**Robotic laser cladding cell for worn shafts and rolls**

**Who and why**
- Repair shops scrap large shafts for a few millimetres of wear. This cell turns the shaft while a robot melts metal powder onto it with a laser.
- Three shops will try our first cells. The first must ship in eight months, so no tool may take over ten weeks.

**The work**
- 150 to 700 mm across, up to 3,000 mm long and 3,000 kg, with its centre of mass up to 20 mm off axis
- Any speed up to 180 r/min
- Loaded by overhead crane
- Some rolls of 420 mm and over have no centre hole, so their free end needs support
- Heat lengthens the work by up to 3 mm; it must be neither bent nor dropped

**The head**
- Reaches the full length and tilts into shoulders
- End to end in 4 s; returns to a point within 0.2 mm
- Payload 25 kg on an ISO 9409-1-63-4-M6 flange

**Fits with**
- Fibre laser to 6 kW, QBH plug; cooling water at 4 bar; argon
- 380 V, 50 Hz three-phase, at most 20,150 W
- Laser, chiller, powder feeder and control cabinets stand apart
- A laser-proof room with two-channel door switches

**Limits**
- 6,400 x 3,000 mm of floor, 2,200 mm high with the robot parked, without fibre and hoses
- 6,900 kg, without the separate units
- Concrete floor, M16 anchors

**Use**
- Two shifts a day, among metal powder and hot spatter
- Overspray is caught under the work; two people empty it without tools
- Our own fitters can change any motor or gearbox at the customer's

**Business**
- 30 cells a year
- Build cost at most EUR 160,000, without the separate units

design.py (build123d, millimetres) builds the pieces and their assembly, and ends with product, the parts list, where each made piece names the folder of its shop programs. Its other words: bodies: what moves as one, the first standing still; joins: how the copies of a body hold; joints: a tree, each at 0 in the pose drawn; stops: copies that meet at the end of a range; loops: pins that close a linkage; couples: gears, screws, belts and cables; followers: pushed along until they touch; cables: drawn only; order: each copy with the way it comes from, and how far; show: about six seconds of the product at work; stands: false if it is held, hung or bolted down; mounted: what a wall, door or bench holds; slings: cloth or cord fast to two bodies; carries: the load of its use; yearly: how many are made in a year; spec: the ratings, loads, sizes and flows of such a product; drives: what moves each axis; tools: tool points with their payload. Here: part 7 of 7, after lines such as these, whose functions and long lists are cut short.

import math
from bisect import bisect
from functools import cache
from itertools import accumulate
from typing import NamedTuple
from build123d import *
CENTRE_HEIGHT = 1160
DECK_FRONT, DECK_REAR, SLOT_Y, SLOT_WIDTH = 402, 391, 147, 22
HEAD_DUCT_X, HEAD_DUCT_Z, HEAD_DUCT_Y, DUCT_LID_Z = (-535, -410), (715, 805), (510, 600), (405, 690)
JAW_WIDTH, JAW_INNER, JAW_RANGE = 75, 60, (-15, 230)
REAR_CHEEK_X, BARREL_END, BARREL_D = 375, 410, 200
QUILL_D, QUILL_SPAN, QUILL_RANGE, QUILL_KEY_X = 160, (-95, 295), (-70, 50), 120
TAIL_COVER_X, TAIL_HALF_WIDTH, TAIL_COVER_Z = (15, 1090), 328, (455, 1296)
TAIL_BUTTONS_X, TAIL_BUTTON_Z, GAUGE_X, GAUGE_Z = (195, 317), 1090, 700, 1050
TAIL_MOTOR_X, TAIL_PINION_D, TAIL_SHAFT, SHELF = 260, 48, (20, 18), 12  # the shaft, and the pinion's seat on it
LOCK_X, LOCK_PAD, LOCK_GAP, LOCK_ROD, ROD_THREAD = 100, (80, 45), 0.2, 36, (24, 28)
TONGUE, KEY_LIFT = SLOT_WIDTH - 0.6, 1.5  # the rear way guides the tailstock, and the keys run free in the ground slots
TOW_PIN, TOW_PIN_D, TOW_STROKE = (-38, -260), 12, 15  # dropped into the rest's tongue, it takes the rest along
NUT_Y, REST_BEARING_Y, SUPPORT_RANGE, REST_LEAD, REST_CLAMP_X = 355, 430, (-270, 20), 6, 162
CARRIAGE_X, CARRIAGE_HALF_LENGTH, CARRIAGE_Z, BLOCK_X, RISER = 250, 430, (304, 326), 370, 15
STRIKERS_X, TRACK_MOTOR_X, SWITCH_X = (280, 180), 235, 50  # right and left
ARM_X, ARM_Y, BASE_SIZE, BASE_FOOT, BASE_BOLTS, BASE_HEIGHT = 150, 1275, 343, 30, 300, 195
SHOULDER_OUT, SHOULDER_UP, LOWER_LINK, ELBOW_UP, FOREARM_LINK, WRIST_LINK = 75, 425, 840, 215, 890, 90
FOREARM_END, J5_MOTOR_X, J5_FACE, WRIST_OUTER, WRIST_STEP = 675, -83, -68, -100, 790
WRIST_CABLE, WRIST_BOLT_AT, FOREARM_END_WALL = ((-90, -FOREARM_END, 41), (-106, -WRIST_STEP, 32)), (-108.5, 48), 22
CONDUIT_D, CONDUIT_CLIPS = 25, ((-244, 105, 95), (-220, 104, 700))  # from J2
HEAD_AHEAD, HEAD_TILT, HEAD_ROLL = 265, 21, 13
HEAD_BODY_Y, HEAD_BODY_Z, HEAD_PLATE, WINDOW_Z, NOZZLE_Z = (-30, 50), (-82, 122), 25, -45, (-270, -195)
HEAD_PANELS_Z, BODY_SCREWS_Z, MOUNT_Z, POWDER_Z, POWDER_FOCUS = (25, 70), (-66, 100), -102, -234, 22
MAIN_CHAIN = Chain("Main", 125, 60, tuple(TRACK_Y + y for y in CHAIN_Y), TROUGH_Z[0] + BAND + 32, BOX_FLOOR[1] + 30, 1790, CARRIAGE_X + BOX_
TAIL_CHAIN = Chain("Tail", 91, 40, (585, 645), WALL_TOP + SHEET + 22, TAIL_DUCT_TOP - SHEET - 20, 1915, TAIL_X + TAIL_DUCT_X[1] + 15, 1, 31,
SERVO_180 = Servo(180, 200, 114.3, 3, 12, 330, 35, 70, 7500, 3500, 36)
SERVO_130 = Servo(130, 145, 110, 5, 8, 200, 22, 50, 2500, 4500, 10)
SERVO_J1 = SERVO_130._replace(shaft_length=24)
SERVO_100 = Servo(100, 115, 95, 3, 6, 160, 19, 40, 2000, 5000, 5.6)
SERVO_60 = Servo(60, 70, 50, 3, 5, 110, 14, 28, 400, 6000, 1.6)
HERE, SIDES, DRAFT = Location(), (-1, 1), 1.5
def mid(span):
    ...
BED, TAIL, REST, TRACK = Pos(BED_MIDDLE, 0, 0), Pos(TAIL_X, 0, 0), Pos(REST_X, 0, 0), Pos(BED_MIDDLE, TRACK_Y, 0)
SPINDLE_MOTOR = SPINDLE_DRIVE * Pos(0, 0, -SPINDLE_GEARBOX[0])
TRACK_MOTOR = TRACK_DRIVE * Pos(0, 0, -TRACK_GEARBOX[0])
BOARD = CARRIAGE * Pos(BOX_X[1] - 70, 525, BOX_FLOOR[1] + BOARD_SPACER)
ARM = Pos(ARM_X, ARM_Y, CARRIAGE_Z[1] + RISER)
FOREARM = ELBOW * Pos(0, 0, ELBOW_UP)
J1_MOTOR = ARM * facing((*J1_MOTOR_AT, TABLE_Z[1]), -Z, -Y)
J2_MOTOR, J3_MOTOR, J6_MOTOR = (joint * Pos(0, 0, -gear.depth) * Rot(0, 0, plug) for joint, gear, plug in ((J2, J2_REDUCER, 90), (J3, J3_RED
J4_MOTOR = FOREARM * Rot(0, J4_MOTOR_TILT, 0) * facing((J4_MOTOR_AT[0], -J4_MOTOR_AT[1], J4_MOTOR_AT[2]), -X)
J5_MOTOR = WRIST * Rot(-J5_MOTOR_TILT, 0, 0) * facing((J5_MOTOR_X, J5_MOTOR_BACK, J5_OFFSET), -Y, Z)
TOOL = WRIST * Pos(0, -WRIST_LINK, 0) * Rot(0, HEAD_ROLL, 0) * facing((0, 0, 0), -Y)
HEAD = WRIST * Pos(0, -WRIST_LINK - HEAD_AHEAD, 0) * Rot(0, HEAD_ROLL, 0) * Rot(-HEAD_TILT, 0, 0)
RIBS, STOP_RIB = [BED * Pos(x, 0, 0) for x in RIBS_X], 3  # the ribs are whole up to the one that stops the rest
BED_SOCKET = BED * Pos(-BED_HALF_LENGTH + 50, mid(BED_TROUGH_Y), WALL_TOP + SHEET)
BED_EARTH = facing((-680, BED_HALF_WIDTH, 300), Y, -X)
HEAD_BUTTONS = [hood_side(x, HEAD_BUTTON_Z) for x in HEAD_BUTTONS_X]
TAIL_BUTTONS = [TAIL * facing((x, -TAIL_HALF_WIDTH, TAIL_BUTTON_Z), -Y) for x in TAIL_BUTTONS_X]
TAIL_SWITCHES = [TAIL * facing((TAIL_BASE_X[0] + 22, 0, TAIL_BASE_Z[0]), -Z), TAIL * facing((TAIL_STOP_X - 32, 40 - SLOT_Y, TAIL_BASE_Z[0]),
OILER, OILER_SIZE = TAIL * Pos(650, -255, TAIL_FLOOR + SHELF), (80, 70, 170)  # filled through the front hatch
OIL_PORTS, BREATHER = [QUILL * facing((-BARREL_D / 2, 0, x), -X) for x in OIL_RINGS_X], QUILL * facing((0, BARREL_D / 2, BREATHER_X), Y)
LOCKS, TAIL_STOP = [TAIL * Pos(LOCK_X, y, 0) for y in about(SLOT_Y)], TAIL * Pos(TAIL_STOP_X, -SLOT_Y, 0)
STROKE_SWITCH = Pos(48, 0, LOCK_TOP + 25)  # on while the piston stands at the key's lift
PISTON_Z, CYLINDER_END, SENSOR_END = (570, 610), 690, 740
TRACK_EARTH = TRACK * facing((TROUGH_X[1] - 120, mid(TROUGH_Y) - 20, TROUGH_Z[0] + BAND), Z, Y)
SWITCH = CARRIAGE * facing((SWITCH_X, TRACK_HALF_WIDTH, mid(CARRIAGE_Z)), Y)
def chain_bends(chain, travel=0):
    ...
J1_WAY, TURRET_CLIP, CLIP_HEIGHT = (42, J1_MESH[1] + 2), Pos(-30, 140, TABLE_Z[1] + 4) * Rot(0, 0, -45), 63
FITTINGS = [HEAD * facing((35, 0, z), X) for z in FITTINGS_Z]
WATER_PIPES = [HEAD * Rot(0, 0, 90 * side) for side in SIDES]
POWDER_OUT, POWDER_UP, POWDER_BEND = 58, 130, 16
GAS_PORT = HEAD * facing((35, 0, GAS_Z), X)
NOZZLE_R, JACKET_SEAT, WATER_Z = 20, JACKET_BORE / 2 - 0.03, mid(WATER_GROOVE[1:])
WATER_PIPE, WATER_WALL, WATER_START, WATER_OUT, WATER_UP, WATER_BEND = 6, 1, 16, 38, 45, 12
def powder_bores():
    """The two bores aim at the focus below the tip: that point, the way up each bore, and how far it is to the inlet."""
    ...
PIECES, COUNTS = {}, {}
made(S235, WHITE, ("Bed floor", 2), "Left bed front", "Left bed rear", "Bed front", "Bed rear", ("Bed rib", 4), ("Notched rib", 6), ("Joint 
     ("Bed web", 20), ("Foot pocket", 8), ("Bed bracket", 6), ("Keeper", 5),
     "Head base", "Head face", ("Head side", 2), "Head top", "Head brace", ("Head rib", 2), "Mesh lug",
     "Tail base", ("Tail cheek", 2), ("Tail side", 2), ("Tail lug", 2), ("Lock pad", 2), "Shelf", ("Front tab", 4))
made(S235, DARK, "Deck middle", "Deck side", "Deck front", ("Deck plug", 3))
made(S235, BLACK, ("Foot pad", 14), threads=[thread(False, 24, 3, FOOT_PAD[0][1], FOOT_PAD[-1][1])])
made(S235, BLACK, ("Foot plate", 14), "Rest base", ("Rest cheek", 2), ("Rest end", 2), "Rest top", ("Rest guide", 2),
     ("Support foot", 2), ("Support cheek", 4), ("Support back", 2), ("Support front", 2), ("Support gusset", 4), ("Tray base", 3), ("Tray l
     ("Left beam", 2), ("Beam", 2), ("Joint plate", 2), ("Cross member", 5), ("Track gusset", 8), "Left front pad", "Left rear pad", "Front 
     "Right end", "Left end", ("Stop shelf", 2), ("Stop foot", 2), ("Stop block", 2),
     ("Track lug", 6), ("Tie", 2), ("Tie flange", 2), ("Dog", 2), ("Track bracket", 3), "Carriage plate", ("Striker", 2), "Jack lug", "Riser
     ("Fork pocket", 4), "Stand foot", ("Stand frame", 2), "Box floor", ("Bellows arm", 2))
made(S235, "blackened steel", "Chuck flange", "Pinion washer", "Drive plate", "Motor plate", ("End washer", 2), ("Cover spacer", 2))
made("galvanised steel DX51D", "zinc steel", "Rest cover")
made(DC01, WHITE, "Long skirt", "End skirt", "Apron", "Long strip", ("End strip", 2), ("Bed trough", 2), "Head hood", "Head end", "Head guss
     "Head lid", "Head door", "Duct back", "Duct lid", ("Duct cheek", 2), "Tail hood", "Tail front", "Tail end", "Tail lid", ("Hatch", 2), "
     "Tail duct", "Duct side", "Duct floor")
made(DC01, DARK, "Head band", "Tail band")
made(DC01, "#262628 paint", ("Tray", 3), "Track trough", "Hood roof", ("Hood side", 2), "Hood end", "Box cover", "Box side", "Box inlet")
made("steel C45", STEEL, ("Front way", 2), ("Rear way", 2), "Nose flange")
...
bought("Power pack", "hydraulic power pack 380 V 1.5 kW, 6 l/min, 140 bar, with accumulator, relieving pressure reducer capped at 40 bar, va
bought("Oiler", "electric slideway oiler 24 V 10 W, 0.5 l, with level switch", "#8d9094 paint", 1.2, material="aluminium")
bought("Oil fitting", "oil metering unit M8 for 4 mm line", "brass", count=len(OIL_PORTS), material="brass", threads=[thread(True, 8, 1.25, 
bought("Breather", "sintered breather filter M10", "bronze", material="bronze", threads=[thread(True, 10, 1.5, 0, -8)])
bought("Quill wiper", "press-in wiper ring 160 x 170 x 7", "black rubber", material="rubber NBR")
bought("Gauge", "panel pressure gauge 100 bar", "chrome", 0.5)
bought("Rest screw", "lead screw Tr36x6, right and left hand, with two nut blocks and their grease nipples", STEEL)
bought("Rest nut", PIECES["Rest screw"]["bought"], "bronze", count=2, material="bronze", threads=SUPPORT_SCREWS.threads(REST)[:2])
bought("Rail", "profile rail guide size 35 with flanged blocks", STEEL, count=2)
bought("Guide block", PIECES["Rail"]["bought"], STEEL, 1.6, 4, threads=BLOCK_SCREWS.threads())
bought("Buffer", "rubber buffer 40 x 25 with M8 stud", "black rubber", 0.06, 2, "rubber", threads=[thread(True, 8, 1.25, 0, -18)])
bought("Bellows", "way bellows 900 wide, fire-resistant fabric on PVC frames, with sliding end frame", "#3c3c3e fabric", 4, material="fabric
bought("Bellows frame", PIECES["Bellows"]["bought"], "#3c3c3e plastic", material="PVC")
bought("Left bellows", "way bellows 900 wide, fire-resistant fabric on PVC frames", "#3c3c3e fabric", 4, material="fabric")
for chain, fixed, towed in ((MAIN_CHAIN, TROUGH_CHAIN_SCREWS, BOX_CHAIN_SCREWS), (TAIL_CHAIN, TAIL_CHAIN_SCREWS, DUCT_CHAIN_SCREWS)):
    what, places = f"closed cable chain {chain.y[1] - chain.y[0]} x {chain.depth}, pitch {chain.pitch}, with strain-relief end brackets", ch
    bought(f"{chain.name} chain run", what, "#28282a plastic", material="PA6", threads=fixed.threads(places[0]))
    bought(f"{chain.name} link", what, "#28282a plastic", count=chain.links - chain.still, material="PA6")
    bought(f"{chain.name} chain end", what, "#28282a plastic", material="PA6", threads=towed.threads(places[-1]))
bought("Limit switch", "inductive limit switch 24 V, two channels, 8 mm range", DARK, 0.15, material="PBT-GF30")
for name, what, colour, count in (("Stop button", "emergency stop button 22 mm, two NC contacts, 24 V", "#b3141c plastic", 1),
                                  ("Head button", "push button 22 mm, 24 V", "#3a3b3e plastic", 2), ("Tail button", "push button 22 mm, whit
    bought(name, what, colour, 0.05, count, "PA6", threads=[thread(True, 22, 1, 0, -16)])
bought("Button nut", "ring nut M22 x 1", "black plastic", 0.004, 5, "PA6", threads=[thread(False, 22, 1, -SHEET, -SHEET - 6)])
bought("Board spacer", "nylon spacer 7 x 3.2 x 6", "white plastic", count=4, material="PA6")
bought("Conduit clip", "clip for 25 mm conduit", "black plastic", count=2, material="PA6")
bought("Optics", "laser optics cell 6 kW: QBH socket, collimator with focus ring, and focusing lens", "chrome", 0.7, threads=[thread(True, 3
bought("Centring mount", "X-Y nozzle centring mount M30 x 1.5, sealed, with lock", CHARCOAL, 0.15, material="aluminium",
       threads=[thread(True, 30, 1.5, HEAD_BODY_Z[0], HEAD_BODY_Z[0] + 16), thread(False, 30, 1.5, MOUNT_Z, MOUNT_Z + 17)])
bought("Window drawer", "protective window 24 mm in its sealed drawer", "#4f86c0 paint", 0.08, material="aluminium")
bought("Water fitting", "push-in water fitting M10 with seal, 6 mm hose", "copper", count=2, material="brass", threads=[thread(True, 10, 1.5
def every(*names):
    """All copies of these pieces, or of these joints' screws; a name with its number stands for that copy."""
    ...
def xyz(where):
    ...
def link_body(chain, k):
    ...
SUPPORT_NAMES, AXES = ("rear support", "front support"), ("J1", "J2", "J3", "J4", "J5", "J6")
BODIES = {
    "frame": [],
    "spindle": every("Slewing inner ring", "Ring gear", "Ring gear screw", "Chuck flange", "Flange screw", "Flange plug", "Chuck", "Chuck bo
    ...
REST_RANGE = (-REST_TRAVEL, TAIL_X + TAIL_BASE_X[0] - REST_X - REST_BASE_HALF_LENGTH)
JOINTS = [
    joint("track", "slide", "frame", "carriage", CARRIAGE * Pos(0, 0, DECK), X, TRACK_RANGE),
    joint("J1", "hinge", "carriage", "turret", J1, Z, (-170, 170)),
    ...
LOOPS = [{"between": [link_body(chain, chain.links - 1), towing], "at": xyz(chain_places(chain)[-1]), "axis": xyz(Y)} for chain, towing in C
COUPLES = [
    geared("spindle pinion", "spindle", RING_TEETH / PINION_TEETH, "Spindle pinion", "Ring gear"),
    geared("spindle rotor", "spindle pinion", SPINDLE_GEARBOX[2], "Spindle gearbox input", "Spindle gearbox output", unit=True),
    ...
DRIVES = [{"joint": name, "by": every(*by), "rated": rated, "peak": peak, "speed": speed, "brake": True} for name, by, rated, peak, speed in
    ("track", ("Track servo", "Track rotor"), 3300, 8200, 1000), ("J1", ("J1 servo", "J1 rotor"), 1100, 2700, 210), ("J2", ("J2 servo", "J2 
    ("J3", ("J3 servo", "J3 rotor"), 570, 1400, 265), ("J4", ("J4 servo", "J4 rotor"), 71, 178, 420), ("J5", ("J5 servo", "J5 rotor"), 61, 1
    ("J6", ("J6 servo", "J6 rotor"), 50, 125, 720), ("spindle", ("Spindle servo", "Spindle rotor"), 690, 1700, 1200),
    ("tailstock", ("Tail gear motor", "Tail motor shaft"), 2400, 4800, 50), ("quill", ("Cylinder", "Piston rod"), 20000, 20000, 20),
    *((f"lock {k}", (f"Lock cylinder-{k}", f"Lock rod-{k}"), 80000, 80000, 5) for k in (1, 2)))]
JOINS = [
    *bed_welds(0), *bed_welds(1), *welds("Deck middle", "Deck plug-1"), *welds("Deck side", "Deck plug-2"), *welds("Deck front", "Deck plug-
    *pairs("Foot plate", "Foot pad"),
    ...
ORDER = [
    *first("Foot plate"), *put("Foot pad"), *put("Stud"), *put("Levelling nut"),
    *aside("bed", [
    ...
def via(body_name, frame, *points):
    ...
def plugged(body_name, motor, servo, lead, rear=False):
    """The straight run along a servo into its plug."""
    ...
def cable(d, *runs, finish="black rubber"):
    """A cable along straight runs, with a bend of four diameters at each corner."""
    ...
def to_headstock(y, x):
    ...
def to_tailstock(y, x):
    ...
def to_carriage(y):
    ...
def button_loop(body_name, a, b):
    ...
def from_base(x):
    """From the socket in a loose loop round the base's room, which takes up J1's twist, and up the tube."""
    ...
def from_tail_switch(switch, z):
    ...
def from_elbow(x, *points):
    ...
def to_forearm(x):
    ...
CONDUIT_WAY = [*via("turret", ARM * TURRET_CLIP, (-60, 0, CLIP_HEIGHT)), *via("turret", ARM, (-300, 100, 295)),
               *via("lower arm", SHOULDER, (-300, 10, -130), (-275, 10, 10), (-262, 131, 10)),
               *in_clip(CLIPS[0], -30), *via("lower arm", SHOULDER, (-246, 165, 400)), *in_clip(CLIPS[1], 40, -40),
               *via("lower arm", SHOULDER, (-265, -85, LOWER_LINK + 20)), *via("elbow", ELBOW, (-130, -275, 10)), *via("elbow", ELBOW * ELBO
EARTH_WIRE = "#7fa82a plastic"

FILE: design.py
# Supply, from the cabinets that stand apart and hold the isolator, breakers and drivers, through the Bed socket and the Supply socket:
#   380 V three-phase, 63 A: the servo drivers, the power pack's contactor (3.5 A) and the tail gear motor's inverter (0.7 A).
#   24 V, 10 A: brakes, encoders, buttons, switches, valves and the Signal board.
#   Earth: 10 mm2 from each socket to its own stud on the bed and on the track; each motor cable earths the body that carries its motor.
# Each servo has one hybrid cable (power, brake, encoder) from its own driver:
#   spindle 7.5 kW, 45 A peak, 6 mm2, 16 mm: Bed socket, head duct.
#   track 2.5 kW, 18 A peak, 2.5 mm2, 12 mm: Supply socket, main chain.
#   J1 to J6: together in the 28 mm robot cable to the Base socket. In the arm each has single cores in a sleeve, with screened pairs for its encoder:
#   J1 and J2 2.5 kW, 18 A peak, 1.5 mm2, 10 mm; J3 2 kW, 14 A peak, 1 mm2, 9 mm; J4 to J6 400 W, 3 A peak, 0.5 mm2, 7 mm. All rise through the J1 tube.
#   J3 to J6 go on as one 18 mm harness, which lies loose in the 25 mm conduit to the elbow: its cores fill 36% of the 21 mm bore.
#   J5 and J6 pass through the J4 bore, J6 through the J5 bore.
# The tail gear motor's 8 mm cable also carries its brake, its encoder, both Tail switches and the locks' stroke switches;
#   the power pack's 10 mm cable its valves, its pressure switches, the quill's position sensor and the Oiler.
# Interlocks, in the safety controller:
#   The tailstock runs only at the spindle's monitored standstill, while the lock pressure is up and a button on the pendant is held; a Tail switch stops it in that direction.
#   Quill, spindle and laser run only while the lock pressure is down and both stroke switches see their key on the deck; a piston that runs past reads as unclamped.
#   The quill's valve is live only at the spindle's monitored standstill, with the laser off. To draw back, it also needs the pendant's enabling switch,
#   and a key turned for "work supported". While the spindle may turn, the valve is dead, the tail buttons do nothing, and the quill stays on the accumulator.
#   With work on the centre, spindle and laser run only while the quill's pressure switch reads 35 bar or more and its sensor reads 10 mm or more from either end;
#   if either drops, the spindle is braked. For short work in the chuck alone, and for work on the rest, a key switch waives this,
#   and only with the quill right back; for the rest, the operator also confirms on the pendant that its clamp screws are tight.
#   The laser also needs the flow switches of the nozzle's and the head's water and of the shield gas, which stand in the chiller and the feeder.
#   The Oiler gives a shot at each stroke of the quill and every 20 minutes of running; its level switch bars the next start.
# The stop button's two NC contacts, in series with those on the cabinet and on the pendant that the operator carries, hold the safety relay.
#   It cuts the laser, the power pack and the tail inverter at once. The drivers brake their motors into their resistors, which take the spindle's 55 kJ;
#   at standstill, or after 4 s, the relay cuts the drivers' contactor and drops every brake. The quill keeps its pressure, and the locks shut.
# The cell stands in a laser-proof room, whose doors' two-channel switches go to the cabinet. A door that opens stops the cell in the same way;
#   while it is open the laser stays off, and the axes move only at a monitored crawl, while a button or the enabling switch is held.
# The head buttons jog the spindle, the tail buttons run the quill out and in, while they are held and the interlocks allow: inputs of the controller, 6 mm cables.
# The limit switch is fused and shown on the Signal board; its two channels cut the track's driver and drop its brake at once, through the 8 mm cable.
#   The trip latches, and the dog holds the switch as far as the buffer; after a reset the carriage can only be jogged back off it, at a crawl.
# Fibre, water, gas and powder hoses come with the laser as a dress pack, and are laid on site in the main chain and along the arm
# The conduit slides in its three clips, and stands off the arm in a loop at J2 and at J3.
# The turret's clip leads it aslant to the rear, so that it keeps a bend of three diameters when the lower arm lies right back.
CABLES = [
    cable(16, to_headstock(540, -490), via("frame", HERE, (-490, 103, mid(HEAD_DUCT_Z))), plugged("frame", SPINDLE_MOTOR, SERVO_180, 242)),
    cable(6, to_headstock(570, -450), via("frame", HERE, (-450, -365, mid(HEAD_DUCT_Z)), (-450, -345, 1150)), via("frame", HEAD_BUTTONS[2], (0, 0, -66), (0, 0, -45))),
    button_loop("frame", *HEAD_BUTTONS[1:]), button_loop("frame", *HEAD_BUTTONS[:2]), button_loop("tailstock", *TAIL_BUTTONS),
    cable(10, to_tailstock(603, 480), via("tailstock", TAIL, (480, 90, TAIL_CHAIN.high), (480, 90, 850), (835, 90, 850))),
    cable(8, to_tailstock(615, 469), via("tailstock", TAIL, (469, 285, TAIL_CHAIN.high), (TAIL_MOTOR_X, 285, 770), (TAIL_MOTOR_X, SLOT_Y + 65, 770))),
    cable(6, to_tailstock(626, 459), via("tailstock", TAIL, (459, -200, TAIL_CHAIN.high), (459, -200, 1130), (TAIL_BUTTONS_X[1], -200, 1130)), via("tailstock", TAIL_BUTTONS[1], (0, 0, -90), (0, 0, -45))),
    *(cable(12, via("tailstock", TAIL, (x, -60, 822), (x, -60, z), (port, 0, z), (port, 0, CENTRE_HEIGHT - 58))) for x, z, port in ((770, 930, 470), (830, 1000, 670))),
    cable(6, via("tailstock", TAIL, (800, -120, 822), (800, -120, GAUGE_Z), (GAUGE_X, -200, GAUGE_Z), (GAUGE_X, 40 - TAIL_HALF_WIDTH, GAUGE_Z))),
    cable(8, via("tailstock", TAIL, (765, -135, 822), (765, -135, 890), (650, -285, 890), (TAIL_MOTOR_X, -285, 820), (TAIL_MOTOR_X, -SLOT_Y, 800), (TAIL_MOTOR_X, -SLOT_Y, 520), (LOCK_X + 65, -SLOT_Y, 520))),
    cable(8, via("tailstock", TAIL, (LOCK_X, 65 - SLOT_Y, 520), (LOCK_X, SLOT_Y - 65, 520))),
    from_tail_switch(TAIL_SWITCHES[0], 500), from_tail_switch(TAIL_SWITCHES[1], 560),
    cable(4, via("tailstock", LOCKS[0] * STROKE_SWITCH, (0, 0, 0), (0, 0, 55)), via("tailstock", TAIL, (TAIL_MOTOR_X, 20, 700), (TAIL_MOTOR_X, SLOT_Y - 65, 700))),
    cable(4, via("tailstock", LOCKS[1] * STROKE_SWITCH, (0, 0, 0), (0, 0, 55)), via("tailstock", TAIL, (TAIL_MOTOR_X - 65, SLOT_Y, 700))),
    cable(5, via("tailstock", TAIL, (SENSOR_END, 0, CENTRE_HEIGHT), (840, 0, CENTRE_HEIGHT), (840, -100, 1100), (840, -100, 822))),
    cable(4, via("tailstock", OILER, (OILER_SIZE[0] / 2, 0, 120), (100, 0, 120), (100, 55, 120))),
    *(cable(4, via("tailstock", OILER, (x, 20, OILER_SIZE[2]), (x, 20, 520)), via("tailstock", TAIL, (560, y, CENTRE_HEIGHT)), via("tailstock", port, (0, 0, -y - BARREL_D / 2), (0, 0, 16)), finish="clear")
      for port, x, y in zip(OIL_PORTS, (-10, -25), (-170, -150))),
    cable(28, to_carriage(2010), via("carriage", HERE, (100, 2010, 830), (95, 1750, 900), (45, 1750, 433), (ARM_X, 1590, 433), (ARM_X, ARM_Y + 214, 433))),
    cable(12, to_carriage(2045), via("carriage", HERE, (120, 2045, 825), (120, 1920, 880), (120, 1740, 880), (95, 1740, 400), (411, 1635, 400)), plugged("carriage", TRACK_MOTOR, SERVO_130, 120)),
    cable(8, to_carriage(1975), via("carriage", BOARD, (0, 85, 18), (0, 34, 8))),
    cable(5, via("carriage", BOARD, (0, -34, 8), (0, -110, 8)), via("carriage", HERE, (80, 1790, 470), (80, 1828, 400), (CARRIAGE_X + SWITCH_X, 1828, 400)), via("carriage", SWITCH, (0, -9, 13))),
    cable(10, from_base(15), via("turret", ARM, (15, 0, 305)), plugged("turret", J1_MOTOR, SERVO_J1, 119)),
    cable(10, from_base(5), via("turret", ARM, (5, 0, 350)), plugged("turret", J2_MOTOR, SERVO_130, 120)),
    cable(18, from_base(-10), via("turret", ARM, (-10, 0, 335), (-10, 120, 335)), CONDUIT_WAY),
    cable(CONDUIT_D, via("turret", ARM * TURRET_CLIP, (6, 0, CLIP_HEIGHT)), CONDUIT_WAY),
    cable(9, from_elbow(0, (8, -110, 20)), plugged("elbow", J3_MOTOR, SERVO_100, 105)),
    cable(7, from_elbow(8, (20, -125, 26), (20, -177, 100)), plugged("elbow", J4_MOTOR, SERVO_60, 160)),
    cable(7, to_forearm(-4), via("forearm", FOREARM, (J5_MOTOR_X, -480, 36)), plugged("forearm", J5_MOTOR, SERVO_60, 40, rear=True)),
    cable(7, to_forearm(-12), via("forearm", FOREARM, (WRIST_CABLE[0][0], -500, WRIST_CABLE[0][2]), *WRIST_CABLE, (-114, 50 - FOREARM_LINK, 14), (-114, -FOREARM_LINK - 3, 0)),
          plugged("wrist", J6_MOTOR, SERVO_60, 41)),
    cable(5, via("frame", BED_SOCKET, (-30, -35, 22), (-80, -35, 22)), via("frame", BED_EARTH, (90, 0, 3), (28, 0, 3)), finish=EARTH_WIRE),
    cable(5, via("frame", TRACK_EARTH, (75, -50, 150), (75, 0, 150), (75, 0, 3), (28, 0, 3)), finish=EARTH_WIRE),
]


def chain_move(chain, travel):
    turns = [round(b - a, 3) for a, b in zip(chain_bends(chain), chain_bends(chain, travel))]
    return {link_body(chain, k): turns[k] for k in range(chain.still + 2, chain.links - 1)}


def arm_at(*angles):
    return dict(zip(AXES, angles))


def track_run(start, end, seconds, **changes):
    count = abs(end - start) // MAIN_CHAIN.pitch
    part = lambda span, k: span[0] + (span[1] - span[0]) * k / count
    return [{"move": {"track": part((start, end), k), **chain_move(MAIN_CHAIN, part((start, end), k)), **{name: part(span, k) for name, span in changes.items()}},
             "seconds": seconds / count, "steady": True} for k in range(1, count + 1)]


SHOW = [
    {"move": {"tailstock": -20, **chain_move(TAIL_CHAIN, -20), **arm_at(0, 0, -6, 0, 27, -HEAD_ROLL)}, "seconds": 0.5},
    {"move": {"lock 1": KEY_LIFT, "lock 2": KEY_LIFT}, "seconds": 0.3},
    {"move": {"quill": -65}, "seconds": 0.5},
    *track_run(0, 250, 0.5, J2=(0, -2), J3=(-6, 6), J5=(27, 18), spindle=(0, 120)),
    *track_run(250, 1625, 2.4, spindle=(120, 1200)),
    {"move": {**arm_at(10, -6, 24, 29, -19, -66), "spindle": 1440}, "seconds": 0.8},
    {"move": arm_at(30, -28, 20, 65, -35, -103), "seconds": 0.6},
    *track_run(1625, 0, 1.7, J1=(30, 0), J2=(-28, 0), J3=(20, 0), J4=(65, 0), J5=(-35, 0), J6=(-103, 0)),
]

product = {
    "name": "Robotic laser cladding cell",
    "yearly": 30,
    "pieces": PIECES,
    "bodies": BODIES,
    "joins": JOINS,
    "joints": JOINTS,
    "loops": LOOPS,
    "couples": COUPLES,
    "drives": DRIVES,
    "tools": [{"on": "J6 output-1", "at": xyz(TOOL), "payload_kg": 25}],
    "stops": [
        *({"joint": f"lock {k}", "at": end, "between": pair} for k in (1, 2) for end, pair in ((0, [f"Lock rod-{k}", f"Lock cylinder-{k}"]), (KEY_LIFT, [f"T key-{k}", "Deck middle-1"]))),
        *({"joint": "quill", "at": end, "between": ["Piston rod-1", "Cylinder-1"]} for end in QUILL_RANGE),
        *({"joint": "tow pin", "at": end, "between": ["Tow pin-1", "Plunger-1"]} for end in (-TOW_STROKE, 0)),
        {"joint": "rest", "at": REST_RANGE[0], "between": ["Clamp bar-1", f"Bed rib-{STOP_RIB + 1}"]}, {"joint": "rest", "at": REST_RANGE[1], "between": ["Rest base-1", "Shoe-1"]},
        *({"joint": f"jaw {k}", "at": end, "between": [f"Jaw-{k}", "Chuck-1"]} for k in range(1, 5) for end in JAW_RANGE),
        *({"joint": name, "at": end, "between": [f"Rest nut-{k + 1}", "Rest top-1"]} for k, name in enumerate(SUPPORT_NAMES) for end in SUPPORT_RANGE),
    ],
    "followers": [{"joint": "bellows frame", "between": ["Bellows frame-1", "Right end-1"], "toward": 1}],  # its magnet keeps it on the end plate until the pleats are open
    "slings": [["Bellows-1", "carriage", "bellows frame"]],
    "cables": CABLES,
    "order": ORDER,
    "show": SHOW,
    "carries": [{"on": ["Chuck-1", "Centre point-1"], "newtons": 29400}, *({"on": [f"Roller-{k}", f"Roller-{k + 3}"], "newtons": 29400} for k in (1, 2, 3))],
    "stands": False,
    "mounted": every("Foot plate"),
    "spec": {"grams": 6900000, "volts": 380, "watts": 20150, "flows": [
        {"of": "water", "bar": 4, **{mouth: xyz(pipe * Pos(WATER_OUT, 0, WATER_Z + WATER_UP - 2)) for mouth, pipe in zip(("in", "out"), WATER_PIPES)}, "bore": 3},
        {"of": "water", "bar": 4, "in": xyz(FITTINGS[0] * Pos(0, 0, 20)), "out": xyz(FITTINGS[1] * Pos(0, 0, 20)), "bore": 4},
        {"of": "argon", "bar": 1, "in": xyz(GAS_PORT * Pos(0, 0, 14)), "out": xyz(HEAD * Pos(0, 0, NOZZLE_Z[0] + 2)), "bore": 2},
        *({"of": "argon", "bar": 2, "in": xyz(HEAD * Pos(side * POWDER_OUT, 0, POWDER_Z + POWDER_UP - 2)), "out": xyz(HEAD * Pos(focus + way * (POWDER_FOCUS + 3))), "bore": 2}
          for side, (focus, way, _) in zip(SIDES, powder_bores()))]},
}
